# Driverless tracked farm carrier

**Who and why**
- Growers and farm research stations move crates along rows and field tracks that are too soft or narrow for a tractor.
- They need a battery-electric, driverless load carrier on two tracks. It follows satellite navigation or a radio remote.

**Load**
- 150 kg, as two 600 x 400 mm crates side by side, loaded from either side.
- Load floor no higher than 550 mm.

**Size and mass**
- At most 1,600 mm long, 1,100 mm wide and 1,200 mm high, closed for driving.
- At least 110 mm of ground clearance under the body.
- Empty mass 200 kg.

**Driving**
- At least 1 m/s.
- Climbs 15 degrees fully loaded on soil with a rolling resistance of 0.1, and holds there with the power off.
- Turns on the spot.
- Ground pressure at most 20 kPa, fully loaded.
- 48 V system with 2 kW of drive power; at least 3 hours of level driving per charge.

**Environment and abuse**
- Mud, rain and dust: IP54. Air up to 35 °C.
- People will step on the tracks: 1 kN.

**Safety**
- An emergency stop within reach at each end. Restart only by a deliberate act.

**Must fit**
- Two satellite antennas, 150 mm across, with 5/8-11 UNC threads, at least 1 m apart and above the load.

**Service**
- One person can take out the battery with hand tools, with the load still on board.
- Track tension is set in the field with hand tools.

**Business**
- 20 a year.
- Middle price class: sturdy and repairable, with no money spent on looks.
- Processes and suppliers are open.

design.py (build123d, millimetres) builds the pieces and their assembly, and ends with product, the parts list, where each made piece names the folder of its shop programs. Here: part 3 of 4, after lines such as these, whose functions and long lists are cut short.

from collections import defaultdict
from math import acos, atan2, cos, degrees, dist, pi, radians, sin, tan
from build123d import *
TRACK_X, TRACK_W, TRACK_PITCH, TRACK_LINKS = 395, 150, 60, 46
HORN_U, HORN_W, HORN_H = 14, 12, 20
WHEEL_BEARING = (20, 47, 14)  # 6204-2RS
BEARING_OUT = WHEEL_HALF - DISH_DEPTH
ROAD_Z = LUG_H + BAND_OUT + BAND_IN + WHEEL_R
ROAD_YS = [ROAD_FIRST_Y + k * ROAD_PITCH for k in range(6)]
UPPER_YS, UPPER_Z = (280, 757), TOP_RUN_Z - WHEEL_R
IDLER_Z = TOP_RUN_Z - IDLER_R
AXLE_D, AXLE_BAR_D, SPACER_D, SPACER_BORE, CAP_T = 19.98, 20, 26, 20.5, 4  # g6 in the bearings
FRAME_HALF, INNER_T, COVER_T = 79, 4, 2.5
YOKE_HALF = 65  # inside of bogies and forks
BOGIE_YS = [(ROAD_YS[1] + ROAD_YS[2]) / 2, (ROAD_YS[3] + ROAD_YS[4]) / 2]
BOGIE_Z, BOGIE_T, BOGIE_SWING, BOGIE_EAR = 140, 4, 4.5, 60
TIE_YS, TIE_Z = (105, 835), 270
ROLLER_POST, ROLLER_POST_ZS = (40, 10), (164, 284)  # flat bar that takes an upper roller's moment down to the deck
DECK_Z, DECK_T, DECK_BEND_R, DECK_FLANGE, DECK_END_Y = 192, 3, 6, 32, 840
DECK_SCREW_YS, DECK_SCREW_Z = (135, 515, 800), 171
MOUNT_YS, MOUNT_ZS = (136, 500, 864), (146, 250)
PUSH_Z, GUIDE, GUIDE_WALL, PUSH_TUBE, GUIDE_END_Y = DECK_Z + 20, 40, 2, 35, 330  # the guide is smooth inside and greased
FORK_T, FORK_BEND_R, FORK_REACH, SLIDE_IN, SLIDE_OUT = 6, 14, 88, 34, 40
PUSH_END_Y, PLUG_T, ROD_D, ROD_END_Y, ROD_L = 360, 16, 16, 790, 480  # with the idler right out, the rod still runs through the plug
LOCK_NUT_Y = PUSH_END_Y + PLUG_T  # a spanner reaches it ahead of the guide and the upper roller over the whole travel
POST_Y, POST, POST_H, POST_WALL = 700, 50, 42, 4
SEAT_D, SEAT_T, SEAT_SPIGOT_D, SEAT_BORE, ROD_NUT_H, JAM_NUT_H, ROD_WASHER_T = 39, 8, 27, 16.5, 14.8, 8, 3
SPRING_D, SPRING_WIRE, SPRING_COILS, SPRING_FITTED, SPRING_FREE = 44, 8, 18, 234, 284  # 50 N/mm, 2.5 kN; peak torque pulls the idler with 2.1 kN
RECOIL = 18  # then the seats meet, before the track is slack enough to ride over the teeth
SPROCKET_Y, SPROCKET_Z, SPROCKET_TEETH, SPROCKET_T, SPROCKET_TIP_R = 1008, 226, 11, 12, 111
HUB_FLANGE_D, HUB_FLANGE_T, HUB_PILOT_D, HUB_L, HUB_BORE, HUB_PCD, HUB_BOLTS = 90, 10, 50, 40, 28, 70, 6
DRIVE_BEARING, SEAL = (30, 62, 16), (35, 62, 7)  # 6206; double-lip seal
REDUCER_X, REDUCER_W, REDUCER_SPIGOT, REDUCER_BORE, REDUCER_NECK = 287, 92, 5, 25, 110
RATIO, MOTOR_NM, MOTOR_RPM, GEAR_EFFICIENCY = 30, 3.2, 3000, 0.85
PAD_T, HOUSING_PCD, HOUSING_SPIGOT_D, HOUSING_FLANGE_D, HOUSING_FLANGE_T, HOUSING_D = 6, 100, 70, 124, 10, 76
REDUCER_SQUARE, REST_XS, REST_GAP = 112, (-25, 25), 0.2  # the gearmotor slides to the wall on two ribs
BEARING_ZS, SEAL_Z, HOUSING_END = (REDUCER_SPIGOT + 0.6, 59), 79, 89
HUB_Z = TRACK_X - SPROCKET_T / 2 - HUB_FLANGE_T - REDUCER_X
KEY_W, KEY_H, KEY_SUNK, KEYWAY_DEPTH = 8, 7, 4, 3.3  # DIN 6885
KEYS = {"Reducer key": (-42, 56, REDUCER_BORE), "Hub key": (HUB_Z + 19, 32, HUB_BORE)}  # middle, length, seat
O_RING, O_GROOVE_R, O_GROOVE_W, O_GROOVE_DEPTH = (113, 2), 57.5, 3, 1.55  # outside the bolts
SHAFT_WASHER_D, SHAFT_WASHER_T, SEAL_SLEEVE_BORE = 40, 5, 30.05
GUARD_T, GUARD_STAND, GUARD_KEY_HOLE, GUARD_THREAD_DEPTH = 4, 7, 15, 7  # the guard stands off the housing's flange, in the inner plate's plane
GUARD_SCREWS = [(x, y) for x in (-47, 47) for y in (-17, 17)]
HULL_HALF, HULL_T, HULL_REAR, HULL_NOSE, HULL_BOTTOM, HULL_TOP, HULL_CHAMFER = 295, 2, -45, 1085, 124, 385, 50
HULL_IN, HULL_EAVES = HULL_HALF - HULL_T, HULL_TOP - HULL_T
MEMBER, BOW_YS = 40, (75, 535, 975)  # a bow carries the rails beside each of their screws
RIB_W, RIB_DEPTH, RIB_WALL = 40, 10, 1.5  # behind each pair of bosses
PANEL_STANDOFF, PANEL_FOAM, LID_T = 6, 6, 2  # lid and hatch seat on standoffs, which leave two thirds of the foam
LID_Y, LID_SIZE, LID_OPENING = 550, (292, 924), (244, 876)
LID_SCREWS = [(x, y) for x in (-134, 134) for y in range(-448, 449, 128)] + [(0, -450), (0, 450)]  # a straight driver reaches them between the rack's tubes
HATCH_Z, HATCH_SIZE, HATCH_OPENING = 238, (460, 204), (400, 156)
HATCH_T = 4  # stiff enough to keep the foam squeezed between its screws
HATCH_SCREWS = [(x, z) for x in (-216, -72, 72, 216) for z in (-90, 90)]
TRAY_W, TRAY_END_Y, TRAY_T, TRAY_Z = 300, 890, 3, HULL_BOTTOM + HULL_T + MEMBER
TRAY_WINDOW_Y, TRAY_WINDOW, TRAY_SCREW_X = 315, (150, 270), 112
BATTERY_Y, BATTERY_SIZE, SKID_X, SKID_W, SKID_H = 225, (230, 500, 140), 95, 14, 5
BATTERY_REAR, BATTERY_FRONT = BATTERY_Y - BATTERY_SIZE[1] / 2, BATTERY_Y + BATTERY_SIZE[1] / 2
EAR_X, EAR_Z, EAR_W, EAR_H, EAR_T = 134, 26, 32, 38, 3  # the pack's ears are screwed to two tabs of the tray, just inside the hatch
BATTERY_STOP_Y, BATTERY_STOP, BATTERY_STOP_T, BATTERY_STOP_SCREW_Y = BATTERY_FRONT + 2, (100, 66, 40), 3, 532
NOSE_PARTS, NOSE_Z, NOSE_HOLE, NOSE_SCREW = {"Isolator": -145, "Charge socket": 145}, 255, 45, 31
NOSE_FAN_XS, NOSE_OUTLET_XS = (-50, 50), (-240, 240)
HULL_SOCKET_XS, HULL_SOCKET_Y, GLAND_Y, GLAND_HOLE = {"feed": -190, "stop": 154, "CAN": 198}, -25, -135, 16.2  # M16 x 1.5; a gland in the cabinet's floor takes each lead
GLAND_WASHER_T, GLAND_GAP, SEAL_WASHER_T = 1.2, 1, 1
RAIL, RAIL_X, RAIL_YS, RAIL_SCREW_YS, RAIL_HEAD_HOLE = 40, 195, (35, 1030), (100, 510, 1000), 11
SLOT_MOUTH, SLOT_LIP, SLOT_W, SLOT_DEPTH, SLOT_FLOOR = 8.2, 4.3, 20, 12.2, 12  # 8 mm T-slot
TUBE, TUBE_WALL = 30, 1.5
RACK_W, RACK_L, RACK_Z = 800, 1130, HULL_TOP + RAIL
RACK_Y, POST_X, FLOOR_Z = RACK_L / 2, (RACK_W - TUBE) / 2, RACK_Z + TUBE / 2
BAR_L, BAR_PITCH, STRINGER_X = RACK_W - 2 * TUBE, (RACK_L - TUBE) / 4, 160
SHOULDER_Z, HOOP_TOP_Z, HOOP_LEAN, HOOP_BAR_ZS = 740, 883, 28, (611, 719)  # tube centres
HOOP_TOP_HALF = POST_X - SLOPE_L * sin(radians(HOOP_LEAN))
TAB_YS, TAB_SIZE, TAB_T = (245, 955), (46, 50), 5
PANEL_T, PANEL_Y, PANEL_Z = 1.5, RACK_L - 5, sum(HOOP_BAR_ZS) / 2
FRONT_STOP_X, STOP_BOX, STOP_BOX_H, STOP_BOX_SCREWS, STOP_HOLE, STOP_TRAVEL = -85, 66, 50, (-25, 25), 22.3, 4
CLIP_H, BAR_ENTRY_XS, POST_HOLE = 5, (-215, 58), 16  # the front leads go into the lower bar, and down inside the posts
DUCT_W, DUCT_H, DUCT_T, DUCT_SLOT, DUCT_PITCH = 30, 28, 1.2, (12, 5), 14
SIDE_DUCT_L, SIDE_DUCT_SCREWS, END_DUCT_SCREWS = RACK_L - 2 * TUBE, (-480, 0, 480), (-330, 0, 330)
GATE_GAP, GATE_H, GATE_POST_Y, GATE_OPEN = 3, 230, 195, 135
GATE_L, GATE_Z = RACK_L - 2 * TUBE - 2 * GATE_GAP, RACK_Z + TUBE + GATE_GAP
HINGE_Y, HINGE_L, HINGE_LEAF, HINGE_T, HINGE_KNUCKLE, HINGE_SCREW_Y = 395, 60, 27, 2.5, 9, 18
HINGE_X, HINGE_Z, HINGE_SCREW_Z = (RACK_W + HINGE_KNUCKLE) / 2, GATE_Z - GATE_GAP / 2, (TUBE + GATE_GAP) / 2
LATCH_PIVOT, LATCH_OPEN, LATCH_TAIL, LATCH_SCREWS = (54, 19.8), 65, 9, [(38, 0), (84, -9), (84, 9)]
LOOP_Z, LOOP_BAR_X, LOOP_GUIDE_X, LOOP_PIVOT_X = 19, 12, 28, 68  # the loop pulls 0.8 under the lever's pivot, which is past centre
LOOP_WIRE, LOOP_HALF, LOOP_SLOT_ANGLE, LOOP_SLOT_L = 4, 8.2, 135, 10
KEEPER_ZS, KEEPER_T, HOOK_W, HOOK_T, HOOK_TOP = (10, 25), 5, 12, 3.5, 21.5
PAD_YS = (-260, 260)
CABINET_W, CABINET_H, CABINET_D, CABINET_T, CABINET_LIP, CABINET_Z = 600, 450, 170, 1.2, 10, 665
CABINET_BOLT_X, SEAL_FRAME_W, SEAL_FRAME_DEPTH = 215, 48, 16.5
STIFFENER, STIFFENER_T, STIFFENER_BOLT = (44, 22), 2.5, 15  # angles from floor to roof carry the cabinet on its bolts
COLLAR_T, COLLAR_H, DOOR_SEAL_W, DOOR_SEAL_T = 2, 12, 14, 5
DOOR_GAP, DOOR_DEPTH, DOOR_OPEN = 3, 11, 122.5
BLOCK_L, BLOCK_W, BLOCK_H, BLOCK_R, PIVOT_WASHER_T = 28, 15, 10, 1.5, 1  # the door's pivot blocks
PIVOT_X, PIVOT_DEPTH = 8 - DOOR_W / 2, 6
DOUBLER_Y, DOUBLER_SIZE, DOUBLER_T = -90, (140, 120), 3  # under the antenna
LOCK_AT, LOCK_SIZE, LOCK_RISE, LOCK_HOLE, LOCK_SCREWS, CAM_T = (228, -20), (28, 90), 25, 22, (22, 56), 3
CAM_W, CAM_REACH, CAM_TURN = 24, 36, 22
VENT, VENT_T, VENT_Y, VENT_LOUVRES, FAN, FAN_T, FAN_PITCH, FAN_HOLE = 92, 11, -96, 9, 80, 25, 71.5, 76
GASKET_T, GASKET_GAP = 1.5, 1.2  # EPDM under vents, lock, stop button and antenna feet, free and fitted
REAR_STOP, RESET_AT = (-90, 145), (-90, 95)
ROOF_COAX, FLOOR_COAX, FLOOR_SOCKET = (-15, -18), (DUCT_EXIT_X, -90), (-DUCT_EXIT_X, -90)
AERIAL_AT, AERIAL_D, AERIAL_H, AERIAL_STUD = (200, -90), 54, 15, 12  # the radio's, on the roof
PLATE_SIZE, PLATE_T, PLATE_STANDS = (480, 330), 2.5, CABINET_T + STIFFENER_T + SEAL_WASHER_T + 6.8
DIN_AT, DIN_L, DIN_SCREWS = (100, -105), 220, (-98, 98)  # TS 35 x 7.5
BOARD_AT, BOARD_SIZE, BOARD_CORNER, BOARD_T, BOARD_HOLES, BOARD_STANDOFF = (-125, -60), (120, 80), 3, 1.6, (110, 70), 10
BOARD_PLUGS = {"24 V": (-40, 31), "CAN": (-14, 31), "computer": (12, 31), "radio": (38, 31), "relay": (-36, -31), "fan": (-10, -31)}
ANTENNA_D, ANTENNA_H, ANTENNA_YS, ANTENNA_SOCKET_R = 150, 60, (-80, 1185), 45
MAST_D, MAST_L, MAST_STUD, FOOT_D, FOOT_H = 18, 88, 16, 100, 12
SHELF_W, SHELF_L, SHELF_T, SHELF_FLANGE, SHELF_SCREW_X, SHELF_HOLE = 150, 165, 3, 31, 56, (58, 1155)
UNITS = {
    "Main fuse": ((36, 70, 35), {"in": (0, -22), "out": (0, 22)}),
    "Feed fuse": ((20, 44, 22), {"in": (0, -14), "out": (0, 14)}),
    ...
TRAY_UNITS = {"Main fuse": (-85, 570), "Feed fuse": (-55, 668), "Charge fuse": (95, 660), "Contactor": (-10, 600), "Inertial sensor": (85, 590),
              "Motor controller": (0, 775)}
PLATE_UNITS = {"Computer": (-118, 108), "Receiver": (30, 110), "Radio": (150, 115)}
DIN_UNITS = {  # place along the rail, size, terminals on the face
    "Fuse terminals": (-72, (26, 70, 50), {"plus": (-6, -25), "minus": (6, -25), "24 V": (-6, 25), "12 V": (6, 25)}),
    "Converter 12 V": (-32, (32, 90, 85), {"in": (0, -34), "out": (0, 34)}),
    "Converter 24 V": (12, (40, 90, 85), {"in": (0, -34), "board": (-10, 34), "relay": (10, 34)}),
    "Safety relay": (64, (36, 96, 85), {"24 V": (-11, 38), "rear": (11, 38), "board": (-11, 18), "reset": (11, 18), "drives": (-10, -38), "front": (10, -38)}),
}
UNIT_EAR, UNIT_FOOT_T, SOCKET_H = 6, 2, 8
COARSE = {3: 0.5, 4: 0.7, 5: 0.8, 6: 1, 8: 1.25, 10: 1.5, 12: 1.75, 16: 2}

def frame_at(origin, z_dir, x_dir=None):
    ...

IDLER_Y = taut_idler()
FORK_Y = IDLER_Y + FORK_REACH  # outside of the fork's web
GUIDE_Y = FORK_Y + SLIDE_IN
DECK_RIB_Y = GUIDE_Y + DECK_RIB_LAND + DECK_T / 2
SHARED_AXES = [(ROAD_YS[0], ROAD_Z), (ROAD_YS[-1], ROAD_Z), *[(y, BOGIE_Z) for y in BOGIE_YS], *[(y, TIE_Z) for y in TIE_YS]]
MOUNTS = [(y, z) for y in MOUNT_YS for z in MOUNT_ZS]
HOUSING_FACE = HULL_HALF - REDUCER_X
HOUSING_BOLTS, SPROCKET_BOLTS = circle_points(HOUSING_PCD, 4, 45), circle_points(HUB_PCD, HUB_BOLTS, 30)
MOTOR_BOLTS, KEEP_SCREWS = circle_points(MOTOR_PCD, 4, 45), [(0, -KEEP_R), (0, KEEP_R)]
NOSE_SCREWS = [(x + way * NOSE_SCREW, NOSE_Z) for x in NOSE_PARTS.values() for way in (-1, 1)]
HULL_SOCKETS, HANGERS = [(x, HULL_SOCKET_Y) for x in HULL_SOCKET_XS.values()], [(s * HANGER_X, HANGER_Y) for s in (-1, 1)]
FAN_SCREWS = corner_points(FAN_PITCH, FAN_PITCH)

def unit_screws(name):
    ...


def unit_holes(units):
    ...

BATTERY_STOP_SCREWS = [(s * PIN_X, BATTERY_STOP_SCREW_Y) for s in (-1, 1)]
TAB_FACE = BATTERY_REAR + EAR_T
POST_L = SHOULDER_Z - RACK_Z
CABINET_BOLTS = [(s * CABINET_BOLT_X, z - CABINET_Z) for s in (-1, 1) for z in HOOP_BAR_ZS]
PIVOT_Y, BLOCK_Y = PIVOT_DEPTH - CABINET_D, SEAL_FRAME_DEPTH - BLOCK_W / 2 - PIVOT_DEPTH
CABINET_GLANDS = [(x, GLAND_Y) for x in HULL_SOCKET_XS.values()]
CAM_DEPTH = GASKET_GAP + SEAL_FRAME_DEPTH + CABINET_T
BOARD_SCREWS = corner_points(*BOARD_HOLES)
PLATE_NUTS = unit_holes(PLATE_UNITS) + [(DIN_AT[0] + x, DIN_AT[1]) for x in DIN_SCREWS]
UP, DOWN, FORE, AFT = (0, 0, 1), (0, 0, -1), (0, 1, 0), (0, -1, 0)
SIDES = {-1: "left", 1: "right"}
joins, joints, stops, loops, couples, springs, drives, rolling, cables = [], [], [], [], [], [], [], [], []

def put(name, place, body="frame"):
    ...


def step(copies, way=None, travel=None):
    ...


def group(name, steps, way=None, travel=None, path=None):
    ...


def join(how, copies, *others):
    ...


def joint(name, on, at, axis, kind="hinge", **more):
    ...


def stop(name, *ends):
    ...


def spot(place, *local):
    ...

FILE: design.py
def across(s, u, y, z, way=1):
    """A place in the track unit of side s, with Z outward (way +1) or inward."""
    return frame_at((s * (TRACK_X + u), y, z), (s * way, 0, 0))


def tube_at(middle, along, y_dir):
    return Plane(middle, x_dir=along, z_dir=Vector(along).cross(Vector(y_dir))).location


def hull():
    belly = put("Hull belly", Pos())
    members = [put("Cross member", Pos(0, y, TRAY_Z - MEMBER / 2)) for y in MOUNT_YS]
    hatch_nuts = [put("Panel standoff", frame_at((x, HULL_REAR + HULL_T, HATCH_Z + z), AFT)) for x, z in HATCH_SCREWS]
    nose_nuts = [put("Panel nut", frame_at((x, HULL_NOSE - HULL_T, z), AFT)) for x, z in NOSE_SCREWS]
    steps, walls, ribs = [step(belly), step(hatch_nuts, FORE, 10), step(nose_nuts, AFT, 10), step(members, UP, 280)], [], []
    join("press", hatch_nuts + nose_nuts, belly)
    join("weld", members, belly)
    for s in SIDES:
        out, back = (s, 0, 0), (-s, 0, 0)
        wall = put("Hull side", Pos(s * (HULL_HALF - HULL_T / 2), 0, 0))
        pad = put("Drive pad", Pos(s * (HULL_IN - PAD_T / 2), SPROCKET_Y, SPROCKET_Z))
        uprights = [put("Wall rib", tube_at((s * (HULL_IN - RIB_DEPTH / 2), y, (TRAY_Z + HULL_EAVES) / 2), UP, FORE)) for y in MOUNT_YS]
        bosses = [put("Mount boss", frame_at((s * HULL_HALF, y, z), out)) for y, z in MOUNTS]
        join("weld", [pad, *uprights, *bosses, belly, *members], wall)
        join("weld", pad, belly, uprights[-1])
        for upright, member in zip(uprights, members):
            join("weld", upright, member)
        steps += group(f"{SIDES[s]} wall", [step(wall), step(uprights, back, 20), step(pad, back, 20), step(bosses, out, 20)], out, 40)
        rests = [put("Drive rest", Pos(s * (REDUCER_X - REDUCER_W / 2 + x), 0, 0)) for x in REST_XS]
        join("weld", rests, belly, members[-1])
        steps.append(step(rests, UP, 280))
        walls, ribs = walls + [wall], ribs + uprights
    bows = [put("Hull bow", Pos(0, y, HULL_EAVES - TUBE / 2)) for y in BOW_YS]
    top = put("Hull top", Pos(0, 0, HULL_EAVES))
    nuts = [put("Clinch nut", frame_at((s * RAIL_X, y, HULL_EAVES), DOWN)) for s in SIDES for y in RAIL_SCREW_YS]
    nuts += [put("Panel standoff", Pos(x, LID_Y + y, HULL_EAVES)) for x, y in LID_SCREWS]
    join("weld", bows + [top], *walls)
    join("weld", top, belly, *bows, *ribs)
    join("press", nuts, top)
    return steps + [step(bows, UP, 50)] + group("hull top", [step(top), step(nuts, DOWN, 10)], UP, 30)


def vent(place, wall, way_out, fan=None):
    """A vent on the outside of a wall, screwed from inside, through a fan if there is one."""
    way, seat, inside = tuple(Plane(place).z_dir), place * Pos(0, 0, GASKET_GAP), place * Pos(0, 0, -wall) * Rot(180, 0, 0)
    steps = [step(put("Vent gasket", seat * GASKET_UNDER), way, 20), step(put("Vent", seat), way, 20)]
    if fan:
        steps.append({"put": [put(fan, inside)], "path": way_out})
    return steps + [{"put": [put("Fan screw" if fan else "Vent screw", inside * Pos(x, y, FAN_T if fan else 0)) for x, y in FAN_SCREWS], "path": way_out}]


def nose_vent(x, fan=None):
    return vent(frame_at((x, HULL_NOSE, NOSE_Z), FORE, (-1, 0, 0)), HULL_T, [(0, -150, 0), (-x, 0, 0), (0, 0, 250)], fan)


def motor_place(s):
    return frame_at((s * (REDUCER_X - REDUCER_W / 2), SPROCKET_Y - REDUCER_NECK, SPROCKET_Z), FORE, (-1, 0, 0))

def drive(s):
    side, out, back = SIDES[s], (s, 0, 0), (-s, 0, 0)
    axle, rotor = f"{side} sprocket", f"{side} rotor"
    face, motor = frame_at((s * REDUCER_X, SPROCKET_Y, SPROCKET_Z), out, (0, 0, -s)), motor_place(s)
    at = lambda z, x=0, y=0: face * Pos(x, y, z)
    case, output, pinion = put("Reducer case", face), put("Reducer output", face, axle), put("Reducer input", motor, rotor)
    stator, shaft = put("Motor stator", motor), put("Motor rotor", motor, rotor)
    steps = group(f"{side} gearmotor", [
        step([case, output, pinion]), step([stator, shaft, put("Motor brake", motor), put("Motor encoder", motor)], AFT, 50),
        step([put("Motor screw", motor * Pos(x, y, -10) * Rot(180, 0, 0)) for x, y in MOTOR_BOLTS], AFT, 40)],
        path=[(-s * 20, 0, 0), (0, 0, 10), (-s * 220, 0, 0), (0, -115, 0), (0, 0, 260)])
    steps.append(step([put("Keep screw", at(HOUSING_FACE, x, y)) for x, y in KEEP_SCREWS], out, 30))

    housing, stub = put("Bearing housing", face), put("Drive shaft", face, axle)
    bearings = [(put("Drive bearing outer", at(z)), put("Drive bearing inner", at(z), axle)) for z in BEARING_ZS]
    keys = [put(name, at(middle, d / 2 - KEY_SUNK), axle) for name, (middle, _, d) in KEYS.items()]
    seal, key_way = put("Shaft seal", at(SEAL_Z)), (0, 0, -s)
    join("press", [inner for _, inner in bearings] + keys, stub)  # the keys are tapped into their keyways, tight on the flanks only
    join("press", seal, housing)
    steps += group(f"{side} bearing unit", [
        step(housing), *group(f"{side} shaft", [step(stub), step(bearings[0], back, 120), step(bearings[1], out, 90)], back, 150),
        step(put("Seal sleeve", at(BEARING_ZS[1] + DRIVE_BEARING[2]), axle), out, 70), step(seal, out, 60), step(keys, key_way, 20),
        step(put("Housing O-ring", at(HOUSING_FACE + O_GROOVE_DEPTH - O_RING[1] / 2)), back, 100)], out, 110)
    steps += [step([put(name, at(HOUSING_FACE + HOUSING_FLANGE_T + z, x, y)) for x, y in HOUSING_BOLTS], out, 50)
              for name, z in (("Sealing washer", 0), ("Housing screw", SEAL_WASHER_T))]
    flange = HOUSING_FACE + HOUSING_FLANGE_T
    steps += [step([put("Guard spacer", at(flange, x, y)) for x, y in GUARD_SCREWS], out, 20),
              step(put("Sprocket guard", Pos(s * (REDUCER_X + flange + GUARD_STAND + GUARD_T / 2), 0, 0)), out, 110),
              step([put("Pivot screw", at(flange + GUARD_STAND + GUARD_T, x, y)) for x, y in GUARD_SCREWS], out, 30)]

    middle = HUB_Z + HUB_FLANGE_T + SPROCKET_T / 2
    hub, sprocket = put("Sprocket hub", at(HUB_Z), axle), put("Sprocket", across(s, 0, SPROCKET_Y, SPROCKET_Z), axle)
    steps += group(f"{side} sprocket wheel", [step(hub), step(sprocket, out, 40),
                                              step([put("Sprocket bolt", at(middle + SPROCKET_T / 2, x, y), axle) for x, y in SPROCKET_BOLTS], out, 30)], out, 50)
    steps += [step(put("Shaft washer", at(HUB_Z + HUB_L), axle), out, 10), step(put("Shaft bolt", at(HUB_Z + HUB_L + SHAFT_WASHER_T), axle), out, 35)]

    joint(axle, "frame", (s * TRACK_X, SPROCKET_Y, SPROCKET_Z), (-1, 0, 0))
    joint(rotor, "frame", spot(motor, 0, 0, 0), (0, s, 0))
    couples.append({"follows": rotor, "drive": axle, "ratio": RATIO, "between": [pinion, output], "unit": True})
    rated = round(MOTOR_NM * RATIO * GEAR_EFFICIENCY)
    drives.append({"joint": axle, "by": [stator, shaft], "rated": rated, "peak": 2 * rated, "speed": MOTOR_RPM * 6 / RATIO, "brake": True})
    return steps, sprocket


def track_unit(s, sprocket):
    side, out, back = SIDES[s], (s, 0, 0), (-s, 0, 0)
    track = put("Track", Pos(s * TRACK_X, 0, 0))
    axle_bar = lambda name, y, z, body="frame": step(put(name, across(s, 0, y, z), body), out, 190)

    def wheel_set(name, kind, y, z, carrier, axle, spacers):
        """A wheel with its bearings and spacers, and the axle if that goes in with it; gives the steps that build it."""
        name = f"{side} {name}"
        wheel = put(kind, across(s, 0, y, z), name)
        steps = [step(wheel)]
        for way in (-1, 1):
            seat = across(s, way * (BEARING_OUT - WHEEL_BEARING[2]), y, z, way)
            rings = [put("Wheel bearing outer", seat, name), put("Wheel bearing inner", seat, carrier)]
            liner = put("Tolerance ring", seat, name)
            join("press", liner, wheel, rings[0])
            steps += [step(liner, (s * way, 0, 0), 30), step(rings, (s * way, 0, 0), 30)]
        if axle:
            steps.append(axle_bar(axle, y, z, carrier))
        steps += [step(put(spacer, across(s, way * BEARING_OUT, y, z, way), carrier), (s * way, 0, 0), 30) for way, spacer in zip((-1, 1), spacers)]
        joint(name, carrier, (s * TRACK_X, y, z), (-1, 0, 0))
        if z == ROAD_Z and carrier == "frame":
            rolling.append([name, wheel])
        couples.append({"follows": name, "drive": f"{side} sprocket", "between": [wheel, sprocket], "belt": track})
        return name + " set", steps

    # Welded frame
    plate, deck = put("Inner plate", Pos(s * (TRACK_X - FRAME_HALF - INNER_T / 2), 0, 0)), put("Deck", Pos(s * TRACK_X, 0, DECK_Z))
    guide = put("Guide tube", tube_at((s * TRACK_X, (GUIDE_Y + GUIDE_END_Y) / 2, PUSH_Z), FORE, UP))
    post = put("Spring post", tube_at((s * TRACK_X, POST_Y + POST / 2, DECK_Z + POST_H / 2), UP, FORE))
    rib = put("Deck rib", Pos(s * TRACK_X, DECK_RIB_Y, DECK_Z))
    deck_nuts = [put("Clinch nut", across(s, FRAME_HALF - DECK_T, y, DECK_SCREW_Z, -1)) for y in DECK_SCREW_YS]
    behind = lambda y, z, depth=0: across(s, -FRAME_HALF - INNER_T - depth, y, z, -1)
    backing = [put("Weld nut", behind(y, z)) for y, z in SHARED_AXES] + [put("Roller post", behind(y, UPPER_Z, ROLLER_POST[1] / 2)) for y in UPPER_YS]
    join("weld", [guide, post, plate, rib], deck)  # the rib is welded to the web and both flanges; beside it, the inner flange is welded to the plate above and below
    join("weld", backing, plate)
    join("press", deck_nuts, deck)
    steps = [step(deck), step(deck_nuts, back, 10), step(rib, DOWN, 40), step([guide, post], UP, 20), step(plate, back, 20), step(backing, back, 20)]

    # Tensioner. The spring is captive between two jammed pairs of nuts, which are set once, on the bench; it gives only to a trapped stone.
    # The track is tensioned or slackened by turning the rod in the plug, with a spanner on the pair over the deck's slot; a fifth nut locks it.
    recoil, adjuster, lock, slide = (f"{side} {name}" for name in ("recoil", "adjuster", "lock nut", "tensioner"))
    on_rod = lambda y, way=FORE: frame_at((s * TRACK_X, y, PUSH_Z), way)
    spring_y = POST_Y - SEAT_T - SPRING_FITTED
    seats, spring = [put("Spring seat", on_rod(POST_Y, AFT)), put("Spring seat", on_rod(spring_y - SEAT_T), recoil)], put("Tension spring", on_rod(spring_y))
    steps += group(f"{side} spring pack", [step(seats[0]), step(spring, AFT, 120), step(seats[1], AFT, 120)], UP, 60)
    fork = put("Idler fork", Pos(s * TRACK_X, IDLER_Y, IDLER_Z), slide)
    tube, plug = put("Push tube", tube_at((s * TRACK_X, (FORK_Y + PUSH_END_Y) / 2, PUSH_Z), FORE, UP), slide), put("Push plug", on_rod(PUSH_END_Y), slide)
    join("weld", [fork, plug], tube)
    rod, washer = put("Tension rod", on_rod(ROD_END_Y), adjuster), put("Rod washer", on_rod(POST_Y + POST), adjuster)
    pair_y = spring_y - SEAT_T - JAM_NUT_H - ROD_NUT_H
    nuts = [put("Tension nut", on_rod(LOCK_NUT_Y), lock), put("Tension nut", on_rod(pair_y), adjuster), put("Jam nut", on_rod(pair_y + ROD_NUT_H), adjuster)]
    nuts += [put("Tension nut", on_rod(POST_Y + POST + ROD_WASHER_T + k * ROD_NUT_H), adjuster) for k in (0, 1)]
    steps += group(f"{side} fork", [step(fork), step([tube], FORE, 20), step(plug, FORE, 20), step(rod, FORE, 80), *[step(nut, FORE, ROD_L) for nut in nuts[:3]]], AFT, 720)
    steps += [step(washer, FORE, 45), step(nuts[3], FORE, 45), step(nuts[4], FORE, 30),
              *group(*wheel_set("idler", "Idler", IDLER_Y, IDLER_Z, slide, "Short axle", ["Short spacer"] * 2), AFT, 120)]
    steps += [step(put("Axle bolt", across(s, way * (YOKE_HALF + FORK_T), IDLER_Y, IDLER_Z, way), slide), (s * way, 0, 0), 30) for way in (-1, 1)]
    joint(recoil, "frame", (s * TRACK_X, spring_y, PUSH_Z), FORE, "slide", range=[0, RECOIL])
    stop(recoil, (0, washer, post), (RECOIL, *seats[::-1]))
    turns = lambda travel: round(360 * travel / COARSE[ROD_D])
    backed_off = turns(pair_y - ROD_NUT_H - LOCK_NUT_Y)
    joint(adjuster, recoil, (s * TRACK_X, spring_y, PUSH_Z), AFT, range=[turns(-SLIDE_OUT), turns(SLIDE_IN)], after={lock: backed_off})
    joint(lock, adjuster, (s * TRACK_X, LOCK_NUT_Y, PUSH_Z), FORE, "screw", pitch=COARSE[ROD_D], range=[0, backed_off])
    stop(lock, (0, nuts[0], plug), (backed_off, *nuts[:2]))
    joint(slide, recoil, (s * TRACK_X, GUIDE_Y, PUSH_Z), FORE, "slide", range=[-SLIDE_OUT, SLIDE_IN])
    couples.append({"follows": slide, "drive": adjuster, "ratio": COARSE[ROD_D] / 360, "between": [plug, rod]})
    stop(slide, (SLIDE_IN, fork, guide))
    springs.append({"copy": spring, "from": ["frame", [s * TRACK_X, POST_Y - SEAT_T, PUSH_Z]], "to": [recoil, [s * TRACK_X, spring_y, PUSH_Z]]})

    # Bogies
    for k, y in enumerate(BOGIE_YS):
        bogie = f"{side} bogie {k + 1}"
        cheeks = [put("Bogie plate", Pos(s * (TRACK_X + way * (YOKE_HALF + BOGIE_T / 2)), y, BOGIE_Z), bogie) for way in (-1, 1)]
        ys = ROAD_YS[1 + 2 * k:3 + 2 * k]
        bolts = lambda way: step([put("Axle bolt", across(s, way * (YOKE_HALF + BOGIE_T), at, ROAD_Z, way), bogie) for at in ys], (s * way, 0, 0), 30)
        parts = [step(cheeks[0]), step(put("Bogie sleeve", across(s, 0, y, BOGIE_Z), bogie), out, 30)]
        for at in ys:
            parts += group(*wheel_set(f"wheel {ROAD_YS.index(at) + 1}", "Road wheel", at, ROAD_Z, bogie, "Short axle", ["Short spacer"] * 2), out, 30)
        parts += [bolts(-1), step(cheeks[1], out, 30), bolts(1)]
        steps += [*group(bogie + " set", parts, DOWN, 140), axle_bar("Long axle", y, BOGIE_Z)]
        joint(bogie, "frame", (s * TRACK_X, y, BOGIE_Z), (1, 0, 0), range=[-BOGIE_SWING, BOGIE_SWING])
        stop(bogie, (-BOGIE_SWING, cheeks[0], deck), (BOGIE_SWING, cheeks[0], deck))

    # End wheels, upper rollers, tie bars
    rear, front = (wheel_set(f"wheel {k + 1}", "Road wheel", ROAD_YS[k], ROAD_Z, "frame", None, ["Long spacer"] * 2) for k in (0, 5))
    steps += [*group(*front, out, 170), axle_bar("Long axle", ROAD_YS[-1], ROAD_Z)]
    for k, y in enumerate(UPPER_YS):
        steps += [*group(*wheel_set(f"roller {k + 1}", "Road wheel", y, UPPER_Z, "frame", None, ["Long spacer"]), UP, 110), axle_bar("Roller axle", y, UPPER_Z),
                  step(put("Axle cap", across(s, BEARING_OUT, y, UPPER_Z)), out, 30), step(put("Cover screw", across(s, BEARING_OUT + CAP_T, y, UPPER_Z)), out, 30)]
    steps += [axle_bar("Tie bar", y, TIE_Z) for y in TIE_YS]

    # Onto the hull; the front wheel slides round the sprocket. With the rear wheel out and the idler drawn in, the endless track has 123 mm of slack,
    # and its horns need 63 to be levered over the idler; it then stands as wound on, simplified. The rear wheel goes in over the horns.
    steps = group(f"{side} track frame", steps, path=[(s * 14, 0, 0), (0, -120, 0), (s * 200, 0, 0)])
    outside = lambda y, z: across(s, FRAME_HALF + COVER_T, y, z)
    return steps + [
        step([put("Mount bolt", across(s, -FRAME_HALF, y, z)) for y, z in MOUNTS], out, 30), {"put": [track], "in_place": "wound"},
        *group(*rear, path=[(0, 14, HORN_H + 2), (s * 200, 0, 0)]), axle_bar("Long axle", ROAD_YS[0], ROAD_Z),
        step(put("Cover plate", Pos(s * (TRACK_X + FRAME_HALF + COVER_T / 2), 0, 0)), out, 20),
        step([put("Shaft bolt" if z == BOGIE_Z else "Cover screw", outside(y, z)) for y, z in SHARED_AXES] + [put("Deck screw", outside(y, DECK_SCREW_Z)) for y in DECK_SCREW_YS], out, 30)]


PLATE = frame_at((0, -PLATE_STANDS - PLATE_T, CABINET_Z), AFT)  # the equipment plate's face
DIN = PLATE * Pos(*DIN_AT, 7.5)
BOARD = PLATE * Pos(*BOARD_AT, BOARD_STANDOFF - PLATE_T)
TRAY_TOP = TRAY_Z + TRAY_T
GASKET_UNDER = Pos(0, 0, -(GASKET_GAP + GASKET_T) / 2)  # a gasket under a fitting, drawn at its free thickness
UNIT_PLACES = {**{name: Pos(x, y, TRAY_TOP) for name, (x, y) in TRAY_UNITS.items()}, **{name: PLATE * Pos(x, y) for name, (x, y) in PLATE_UNITS.items()},
               **{name: DIN * Pos(unit[0], 0) for name, unit in DIN_UNITS.items()}}
NOSE_PLACES = {name: frame_at((x, HULL_NOSE, NOSE_Z), FORE) for name, x in NOSE_PARTS.items()}
BUTTON_PLACES = {"front stop": frame_at((FRONT_STOP_X, PANEL_Y + PANEL_T / 2 + STOP_BOX_H, PANEL_Z), FORE),
                 **{name: frame_at((CABINET_W / 2 + GASKET_GAP, y, CABINET_Z + z), (1, 0, 0)) for name, (y, z) in (("rear stop", REAR_STOP), ("reset", RESET_AT))}}
CABINET_LOW, CABINET_HIGH = CABINET_Z - CABINET_H / 2, CABINET_Z + CABINET_H / 2
SOCKET_PLACES = {**{name: frame_at((x, HULL_SOCKET_Y, HULL_TOP), UP, (-1, 0, 0)) for name, x in HULL_SOCKET_XS.items()},
                 "front stop": frame_at((*FLOOR_SOCKET, CABINET_LOW), DOWN, (-1, 0, 0))}
COAX_PLACES = {"rear": Pos(*ROOF_COAX, CABINET_HIGH), "front": frame_at((*FLOOR_COAX, CABINET_LOW), DOWN)}
AERIAL_PLACE = Pos(*AERIAL_AT, CABINET_HIGH)
ANTENNA_FEET = [Pos(0, ANTENNA_YS[0], CABINET_HIGH + GASKET_GAP) * Rot(0, 0, 110), Pos(0, ANTENNA_YS[1], HOOP_TOP_Z + TUBE / 2 + SHELF_T + GASKET_GAP) * Rot(0, 0, -25)]


def screwed_units(names, screw, way):
    return [step([put(name, UNIT_PLACES[name]) for name in names], way, 30),
            step([put(screw, UNIT_PLACES[name] * Pos(x, y, UNIT_FOOT_T)) for name in names for x, y in unit_screws(name)], way, 15)]


def sealed(name, place, wall, way_out, kind="Gland"):
    """A fitting on a sealing washer; its nut comes from the middle of the box, which it reaches by way_out."""
    way = Plane(place).z_dir
    return [step(put(kind + " washer", place * Pos(0, 0, (GLAND_GAP - GLAND_WASHER_T) / 2)), tuple(way), 15), step(put(name, place * Pos(0, 0, GLAND_GAP)), tuple(way), 20),
            {"put": [put(kind + " nut", place * Pos(0, 0, -wall) * Rot(180, 0, 0))], "path": [tuple(way * -80), (-place.position.X, 0, 0), way_out]}]


def button(which, case, cap):
    place, name = BUTTON_PLACES[which], f"{which} button"
    way = tuple(Plane(place).z_dir)
    body, head = put(case, place), put(cap, place, name)
    joint(name, "frame", spot(place, 0, 0, 0), [-v for v in way], "slide", range=[0, STOP_TRAVEL], **({"holds_by": [head, body]} if "stop" in which else {}))
    stop(name, (0, head, body), (STOP_TRAVEL, head, body))
    return step([body, head], way, 50)


def hull_inside():
    steps = [part for name in HULL_SOCKET_XS for part in sealed("Panel socket", SOCKET_PLACES[name], HULL_T, (0, -80, 0))]
    steps += [part for x in NOSE_FAN_XS for part in nose_vent(x, "Hull fan")]
    steps += [{"put": [put("Harness hanger", Pos(x, y, HULL_EAVES))], "path": [(0, 0, -40), (-x, 0, 0), (0, 0, 120)]} for x, y in HANGERS]
    steps.append(step([put("Lid screw", Pos(x, y, HULL_TOP)) for x, y in HANGERS], UP, 20))
    tray, ears = put("Tray", Pos(0, 0, TRAY_Z)), [(s * EAR_X, TRAY_TOP + EAR_Z) for s in SIDES]
    nuts = [put(name, frame_at((x, y, TRAY_Z), DOWN)) for name, points in (("Clinch nut", BATTERY_STOP_SCREWS), ("Unit nut", unit_holes(TRAY_UNITS))) for x, y in points]
    tab_nuts = [put("Clinch nut", frame_at((x, TAB_FACE + TRAY_T, z), FORE)) for x, z in ears]
    join("press", nuts + tab_nuts, tray)
    steps += group("tray", [step(tray), step(nuts, DOWN, 10), step(tab_nuts, FORE, 10), step(put("Battery stop", Pos(0, 0, TRAY_TOP)), UP, 20),
                            step([put("Deck screw", Pos(x, y, TRAY_TOP + BATTERY_STOP_T)) for x, y in BATTERY_STOP_SCREWS], UP, 20),
                            *screwed_units(TRAY_UNITS, "Unit screw", UP)], path=[(0, 0, 6), (0, -960, 0)])
    steps += [step([put("Sheet screw", Pos(s * TRAY_SCREW_X, y, TRAY_TOP)) for s in SIDES for y in MOUNT_YS], UP, 20), step(put("Battery", Pos(0, BATTERY_Y, TRAY_TOP)), AFT, 580),
              step([put("Deck screw", frame_at((x, BATTERY_REAR, z), AFT)) for x, z in ears], AFT, 40)]
    case, knob = put("Isolator case", NOSE_PLACES["Isolator"]), put("Isolator knob", NOSE_PLACES["Isolator"], "isolator")
    joint("isolator", "frame", spot(NOSE_PLACES["Isolator"], 0, 0, 0), FORE, range=[0, 90], holds_by=[knob, case])
    stop("isolator", (0, knob, case), (90, knob, case))
    steps += [step([case, knob], FORE, 60), step(put("Charge socket", NOSE_PLACES["Charge socket"]), FORE, 60),
              step([put("Panel screw", frame_at((x, HULL_NOSE + 4, z), FORE)) for x, z in NOSE_SCREWS], FORE, 20)]
    for name, place, t, screws in (("Lid", Pos(0, LID_Y, HULL_TOP), LID_T, LID_SCREWS), ("Hatch", frame_at((0, HULL_REAR, HATCH_Z), AFT), HATCH_T, HATCH_SCREWS)):
        way, gap = tuple(Plane(place).z_dir), PANEL_STANDOFF - HULL_T
        steps += [step(put(name + " gasket", place * Pos(0, 0, (gap - PANEL_FOAM) / 2)), way, 20), step(put(name, place * Pos(0, 0, gap)), way, 20),
                  step([put(name + " screw", place * Pos(x, y, gap + t)) for x, y in screws], way, 20)]
    return steps


def hoop(y, front):
    """Steps that add an end hoop to the floor frame; gives also its posts, sill and bars."""
    name = "front hoop" if front else "rear hoop"
    posts = [put("Hoop post", tube_at((s * POST_X, y, RACK_Z + POST_L / 2), UP, (s, 0, 0))) for s in SIDES]
    sill = put("End bar", Pos(0, y, FLOOR_Z))
    bars = [put(kind, Pos(0, y, z)) for kind, z in zip(("Cable bar", "Cross bar") if front else ["Cabinet bar"] * 2, HOOP_BAR_ZS)]
    lean = radians(HOOP_LEAN)
    slopes = [put("Hoop slope", tube_at((s * (POST_X + HOOP_TOP_HALF) / 2, y, (SHOULDER_Z + HOOP_TOP_Z) / 2), (-s * sin(lean), 0, cos(lean)), (s * cos(lean), 0, sin(lean)))) for s in SIDES]
    top = put("Front hoop top" if front else "Rear hoop top", tube_at((0, y, HOOP_TOP_Z), (1, 0, 0), UP))
    join("weld", [sill, *bars], *posts)
    join("weld", slopes, top)
    for slope, post in zip(slopes, posts):
        join("weld", slope, post)
    steps = [step(posts[0]), step([sill, *bars], (1, 0, 0), 20), step(posts[1], (1, 0, 0), 20), step(slopes, UP, 40), step(top, UP, 40)]
    for s, post in zip(SIDES, posts):
        sleeves = [put("Post sleeve", frame_at((s * POST_X, y - TUBE / 2, GATE_Z + GATE_H + z), FORE)) for z in KEEPER_ZS]
        join("weld", sleeves, post)
        steps.append(step(sleeves, AFT, 40))
    if front:
        panel = put("Front panel", Pos(0, PANEL_Y, PANEL_Z))
        join("weld", panel, *bars)
        steps.append(step(panel, FORE, 20))
    else:
        for bar, z in zip(bars, HOOP_BAR_ZS):
            sleeves = [put("Bar sleeve", frame_at((s * CABINET_BOLT_X, 0, z), FORE)) for s in SIDES]
            join("weld", sleeves, bar)
            steps.append(step(sleeves, AFT, 40))
    return group(name, steps, FORE if front else AFT, 40), posts, sill, bars


def rack():
    rails = [put("Rail", Pos(s * RAIL_X, 0, HULL_TOP + RAIL / 2)) for s in SIDES]
    tab_spots = [(s, y) for s in SIDES for y in TAB_YS]
    t_nuts = [put("T-nut", Pos(s * RAIL_X, y, RACK_Z)) for s, y in tab_spots]
    steps = [step(rails, UP, 20), step(t_nuts[0::2], AFT, 240), step(t_nuts[1::2], FORE, 100),
             step([put("Rail screw", Pos(s * RAIL_X, y, RACK_Z - SLOT_DEPTH)) for s in SIDES for y in RAIL_SCREW_YS], UP, 50)]

    sides = {s: put("Side tube", tube_at((s * POST_X, RACK_Y, FLOOR_Z), (0, -s, 0), (s, 0, 0))) for s in SIDES}
    bars = [put("Cross bar", Pos(0, TUBE / 2 + k * BAR_PITCH, FLOOR_Z)) for k in (1, 2, 3)]
    stringers = {(s, k): put("Stringer", tube_at((s * STRINGER_X, TUBE / 2 + (k + 0.5) * BAR_PITCH, FLOOR_Z), FORE, UP)) for s in SIDES for k in range(4)}
    (rear_steps, rear_posts, rear_sill, _), (front_steps, front_posts, front_sill, front_bars) = hoop(TUBE / 2, False), hoop(RACK_L - TUBE / 2, True)
    tabs = [put("Rack tab", Pos(s * RAIL_X, y, RACK_Z) * Rot(0, 0, 90 - 90 * s)) for s, y in tab_spots]
    join("weld", bars, *sides.values())
    for side, *posts in zip(sides.values(), rear_posts, front_posts):
        join("weld", side, *posts)
    for (s, k), stringer in stringers.items():
        join("weld", stringer, *[rear_sill, *bars, front_sill][k:k + 2])
    for tab, (s, y) in zip(tabs, tab_spots):
        join("weld", tab, stringers[s, int(y // BAR_PITCH)])
    ducts = [("Side duct", Pos(s * POST_X, RACK_Y, RACK_Z) * Rot(0, 0, 90), SIDE_DUCT_SCREWS) for s in SIDES]
    ducts += [("End duct", Pos(0, y, RACK_Z) * Rot(0, 0, turn), END_DUCT_SCREWS) for y, turn in ((TUBE / 2, 0), (RACK_L - TUBE / 2, 180))]
    channels, lids = ([put(name + part, place) for name, place, _ in ducts] for part in ("", " lid"))
    for lid, channel in zip(lids, channels):
        join("snap", lid, channel)
    entries = [put("Bar grommet", frame_at((x, RACK_L, HOOP_BAR_ZS[0]), FORE)) for x in BAR_ENTRY_XS]
    clip = put("Cable clip", frame_at((SHELF_HOLE[0], RACK_L, HOOP_BAR_ZS[1]), FORE, UP))
    join("snap", entries, front_bars[0])
    join("glue", clip, front_bars[1])
    steps += group("rack", [
        step(sides[-1]), step(bars, (1, 0, 0), 20), step(sides[1], (1, 0, 0), 20), step(stringers.values(), UP, 40), *rear_steps, *front_steps, step(tabs, DOWN, 20),
        step(channels[:2], DOWN, 20), step(channels[2:], DOWN, 40), step([*entries, clip], FORE, 20),
        step([put("Duct screw", place * Pos(x, 0, -DUCT_T) * Rot(180, 0, 0)) for _, place, xs in ducts for x in xs], DOWN, 40),
        step(lids[:2], DOWN, 20), step(lids[2:], DOWN, 20)], UP, 60)
    steps += [step([put("Washer", Pos(s * RAIL_X, y, RACK_Z + TAB_T)) for s, y in tab_spots], UP, 10),
              step([put("Rack bolt", Pos(s * RAIL_X, y, RACK_Z + TAB_T + 1.6)) for s, y in tab_spots], UP, 30), button("front stop", "Stop box", "Stop box head"),
              step([put("Panel screw", frame_at((FRONT_STOP_X + x, PANEL_Y - PANEL_T / 2, PANEL_Z), AFT)) for x in STOP_BOX_SCREWS], AFT, 20)]
    shelf = Pos(0, RACK_L - TUBE, HOOP_TOP_Z + TUBE / 2)
    plate, bush = put("Antenna shelf", shelf), put("Shelf grommet", Pos(*SHELF_HOLE, HOOP_TOP_Z + TUBE / 2 + SHELF_T))
    join("snap", bush, plate)
    return steps + [step(plate, UP, 40), step(bush, UP, 10),
                    step([put("Sheet screw", frame_at(spot(shelf, s * SHELF_SCREW_X, -SHELF_T, -TUBE / 2), AFT)) for s in SIDES], AFT, 20)], sides


def gate(s, side_tube):
    name, out = f"{SIDES[s]} gate", (s, 0, 0)
    rail = lambda kind, z: put(kind, tube_at((s * POST_X, RACK_Y, z), (0, -s, 0), out), name)
    bottom, top = rail("Gate bottom rail", GATE_Z + TUBE / 2), rail("Gate top rail", GATE_Z + GATE_H - TUBE / 2)
    posts = [put("Gate post", tube_at((s * POST_X, RACK_Y + y, GATE_Z + GATE_H / 2), UP, out), name) for y in (TUBE / 2 - GATE_L / 2, -GATE_POST_Y, GATE_POST_Y, GATE_L / 2 - TUBE / 2)]
    join("weld", posts, bottom, top)
    parts, keepers, latch_steps, latches = [step(bottom), step(posts, UP, 20), step(top, UP, 20)], [], [], {}
    for way, end in ((1, "rear"), (-1, "front")):
        latch = f"{SIDES[s]} {end} latch"
        place = Plane((s * POST_X, RACK_Y - way * GATE_L / 2, GATE_Z + GATE_H), x_dir=(0, way, 0), z_dir=UP).location
        base, lever, loop, keeper = put("Latch base", place, name), put("Latch lever", place, latch), put("Latch loop", place, latch + " loop"), put("Latch keeper", place)
        latch_steps += [step([base, lever, loop, put("Latch grip", place, latch)], UP, 30), step([put("Latch screw", place * Pos(x, y, 2), name) for x, y in LATCH_SCREWS], UP, 40)]
        keepers += [step(keeper, (0, way, 0), 20),
                    step([put("Keeper screw", frame_at(spot(place, -GATE_GAP - TUBE, 0, z), (0, -way, 0))) for z in KEEPER_ZS], (0, -way, 0), 45)]
        joint(latch, name, spot(place, LATCH_PIVOT[0], 0, LATCH_PIVOT[1]), (way, 0, 0), range=[0, LATCH_OPEN], holds_by=[loop, keeper])
        stop(latch, (0, lever, base), (LATCH_OPEN, lever, base))
        joint(latch + " loop", latch, spot(place, LOOP_PIVOT_X, 0, LOOP_Z), (way, 0, 0))
        loops.append({"between": [name, latch + " loop"], "type": "slot", "at": spot(place, LOOP_GUIDE_X, 0, LOOP_Z), "axis": [way, 0, 0],
                      "along": [0, way * cos(radians(LOOP_SLOT_ANGLE)), sin(radians(LOOP_SLOT_ANGLE))]})
        latches[latch] = LATCH_OPEN - 2
    pads = [put("Gate pad", frame_at((s * (POST_X - 6), RACK_Y + y, RACK_Z + TUBE), DOWN)) for y in PAD_YS]
    join("glue", pads, side_tube)
    steps = [step(pads, UP, 10), *group(name, parts, out, 50)]
    for y in (RACK_Y - HINGE_Y, RACK_Y + HINGE_Y):
        place = Pos(s * HINGE_X, y, HINGE_Z) * Rot(0, 0, 90 - 90 * s)
        leaves = [put("Hinge moving leaf", place, name), put("Hinge fixed leaf", place)]
        steps += [step(leaves, out, 20),
                  step([put("Sheet screw", frame_at(spot(place, HINGE_T - HINGE_KNUCKLE / 2, way * HINGE_SCREW_Y, up * HINGE_SCREW_Z), out), body)
                        for up, body in ((-1, "frame"), (1, name)) for way in (-1, 1)], out, 20)]
    joints.insert(0, {"name": name, "type": "hinge", "on": "frame", "moves": name, "at": [s * HINGE_X, RACK_Y, HINGE_Z], "axis": [0, s, 0], "range": [0, GATE_OPEN], "after": latches,
                      "holds_by": leaves})  # its hinges hold 6 N m, and its weight gives 4.6; their lugs stop it clear of the track
    stop(name, (0, bottom, pads[0]), (GATE_OPEN, *leaves))
    return steps + keepers + latch_steps

def cabinet():
    box, low, high = Pos(0, 0, CABINET_Z), CABINET_LOW, CABINET_HIGH
    shell, frame = put("Cabinet shell", box), put("Seal frame", box * Pos(0, SEAL_FRAME_DEPTH - CABINET_D, 0))
    collar = put("Seal collar", box * Pos(0, SEAL_FRAME_DEPTH - COLLAR_H - CABINET_D, 0))
    floor, roof = put("Cabinet floor", Pos(0, 0, low)), put("Cabinet roof", Pos(0, 0, high))
    join("weld", [frame, floor, roof], shell)
    join("weld", [collar, floor, roof], frame)
    pivots = [frame_at((PIVOT_X, PIVOT_Y, z), way) for z, way in ((low, UP), (high, DOWN))]
    blocks = [put("Pivot block", Pos(spot(place, 0, 0, CABINET_T + BLOCK_H / 2))) for place in pivots]
    join("weld", blocks[0], floor, frame)
    join("weld", blocks[1], roof, frame)
    stiffeners = [put("Cabinet stiffener", box * Pos(s * CABINET_BOLT_X, -CABINET_T, 0) * Rot(0, 90 - 90 * s, 0)) for s in SIDES]
    join("weld", stiffeners, shell, floor, roof)
    doubler = put("Roof doubler", Pos(0, ANTENNA_YS[0], high - CABINET_T))
    join("glue", doubler, roof)
    parts = [step(shell), step(stiffeners, AFT, 200), step(frame, UP, CABINET_H + 10), step(collar, AFT, 20), step(blocks[0], DOWN, 20), step(blocks[1], UP, 20),
             step(floor, DOWN, 20), step(roof, UP, 20), {"put": [doubler], "path": [(0, 0, -100), (0, -200, 0)]}]
    fittings = [*[("Gland", frame_at((x, y, low), DOWN), "Gland") for x, y in CABINET_GLANDS], ("Panel socket", SOCKET_PLACES["front stop"], "Gland"),
                ("Radio aerial", AERIAL_PLACE, "Gland"), *[("Coax bulkhead", place, "Bulkhead") for place in COAX_PLACES.values()]]
    for name, place, kind in fittings:
        parts += sealed(name, place, CABINET_T, (0, -200, 0), kind)
    for which, kind in (("rear stop", "Stop button"), ("reset", "Reset button")):
        parts += [step(put("Button washer", BUTTON_PLACES[which] * GASKET_UNDER), (1, 0, 0), 10), button(which, kind + " body", kind + " head"),
                  step(put("Stop button nut", BUTTON_PLACES[which] * Pos(0, 0, -GASKET_GAP - CABINET_T - 6)), (-1, 0, 0), 45)]
    for s in SIDES:
        parts += vent(frame_at((s * CABINET_W / 2, VENT_Y, CABINET_Z), (s, 0, 0), (0, s, 0)), CABINET_T, [(-s * 120, 0, 0), (0, -200, 0)], "Fan" if s > 0 else None)
    parts += antenna(0, CABINET_T + DOUBLER_T)

    bolts = lambda name, y, way: [put(name, frame_at((x, y, CABINET_Z + z), way)) for x, z in CABINET_BOLTS]
    steps = [*group("cabinet", parts, AFT, 200), step(bolts("Washer", TUBE, FORE), FORE, 10), step(bolts("Cabinet bolt", TUBE + 1.6, FORE), FORE, 70),
             step(bolts("Sealing washer", -CABINET_T - STIFFENER_T, AFT), AFT, 30), step(bolts("Cabinet nut", -CABINET_T - STIFFENER_T - SEAL_WASHER_T, AFT), AFT, 30)]
    plate, rail = put("Equipment plate", PLATE * Pos(0, 0, -PLATE_T)), put("DIN rail", PLATE * Pos(*DIN_AT))
    posts = [put("Board standoff", BOARD * Pos(x, y, -BOARD_STANDOFF)) for x, y in BOARD_SCREWS]
    posts += [put("Small nut", PLATE * Pos(x, y, -PLATE_T) * Rot(180, 0, 0)) for x, y in PLATE_NUTS]
    clipped = [put(name, UNIT_PLACES[name]) for name in DIN_UNITS]
    join("press", posts, plate)
    join("snap", clipped, rail)
    steps += group("equipment", [
        step(plate), step(posts, FORE, 15), step(put("Control board", BOARD), AFT, 20), step(rail, AFT, 20),
        step([put("Small screw", BOARD * Pos(x, y, BOARD_T)) for x, y in BOARD_SCREWS] + [put("Small screw", PLATE * Pos(DIN_AT[0] + x, DIN_AT[1], 1)) for x in DIN_SCREWS], AFT, 15),
        step(clipped, AFT, 20), *screwed_units(PLATE_UNITS, "Small screw", AFT)], AFT, 200)
    steps.append(step(bolts("Cabinet nut", -PLATE_STANDS - PLATE_T, AFT), AFT, 30))

    face, lock = Pos(0, -CABINET_D, CABINET_Z), frame_at((LOCK_AT[0], -CABINET_D - GASKET_GAP, CABINET_Z + LOCK_AT[1]), AFT)
    door, seal, case, barrel = put("Door", face, "door"), put("Door seal", face * Pos(0, CABINET_T, 0), "door"), put("Lock case", lock, "door"), put("Lock barrel", lock, "door lock")
    join("glue", seal, door)
    steps += [step(put("Pivot washer", pivots[0] * Pos(0, 0, CABINET_T + BLOCK_H)), UP, 10), *group("door", [
        step(door), step(seal, FORE, 30), step(put("Lock gasket", lock * GASKET_UNDER, "door"), AFT, 10), step([case, barrel], AFT, 30),
        step([put("Unit screw", lock * Pos(0, y, -GASKET_GAP - CABINET_T) * Rot(180, 0, 0), "door") for y in LOCK_SCREWS], FORE, 15),
        step(put("Lock cam", lock * Pos(0, 0, -CAM_DEPTH - CAM_T) * Rot(0, 0, -CAM_TURN), "door lock"), FORE, 10),
        step(put("Panel screw", lock * Pos(0, 0, -CAM_DEPTH - CAM_T) * Rot(180, 0, 0), "door lock"), FORE, 15)], AFT, 40)]
    steps += [step(put("Pivot screw", place * Rot(180, 0, 0)), way, 25) for place, way in zip(pivots, (DOWN, UP))]
    joint("door", "frame", (PIVOT_X, PIVOT_Y, CABINET_Z), DOWN, range=[0, DOOR_OPEN])
    stop("door", (0, seal, collar), (DOOR_OPEN, door, shell))
    joint("door lock", "door", spot(lock, 0, 0, 0), AFT, range=[0, 90], holds_by=[barrel, case])
    stop("door lock", (0, barrel, case), (90, barrel, case))
    return steps


def antenna(k, wall):
    foot = ANTENNA_FEET[k]
    return [step(put("Foot gasket", foot * GASKET_UNDER), UP, 10),
            step(put("Antenna foot", foot), UP, 20), step(put("Antenna post", foot * Pos(0, 0, FOOT_H)), UP, 20),
            *[{"put": [put(name, foot * Pos(0, 0, -wall - GASKET_GAP - z) * Rot(180, 0, 0))], "path": [(0, 0, -100), (0, -200, 0)]}
              for name, z in (("Sealing washer", 0), ("Antenna screw", SEAL_WASHER_T))],
            step(put("Antenna", foot * Pos(0, 0, FOOT_H + MAST_L)), UP, 30)]


def lay_out():
    order = hull() + [part for x in NOSE_OUTLET_XS for part in nose_vent(x)]
    drive_sets = {s: drive(s) for s in SIDES}
    for s, (steps, _) in drive_sets.items():
        order += steps
    for s, (_, sprocket) in drive_sets.items():
        order += track_unit(s, sprocket)
    order += hull_inside()
    steps, side_tubes = rack()
    order += steps + gate(-1, side_tubes[-1]) + gate(1, side_tubes[1]) + cabinet() + antenna(1, SHELF_T)
    wire_up()
    return order


# ======== Cables
def port(name, socket):
    """The point at the top of a unit's socket, where its cable ends."""
    size, sockets = UNITS[name] if name in UNITS else DIN_UNITS[name][1:]
    return spot(UNIT_PLACES[name], *sockets[socket], size[2] + SOCKET_H)


def plug(name):
    return spot(BOARD, *BOARD_PLUGS[name], BOARD_T)


def lead(d, colour, *points):
    """A cable along straight runs, bent at four diameters in each corner."""
    corners = [Vector(p) for p in points]
    ways = [(b - a).normalized() for a, b in zip(corners, corners[1:])]
    through = [(corners[0], ways[0])]
    for corner, a, b in zip(corners[1:], ways, ways[1:]):
        cut = 4 * d * tan(radians(a.get_angle(b)) / 2)
        through += [(corner - a * max(cut, 6), a), (corner + b * max(cut, 6), b)]
    through.append((corners[-1], ways[-1]))
    cables.append({"d": d, "finish": f"{colour} rubber", "through": [["frame", [round(v, 1) for v in p], [round(v, 3) for v in way]] for p, way in through]})


def at_z(point, z):
    return point[0], point[1], z


def at_y(point, y):
    return point[0], y, point[2]
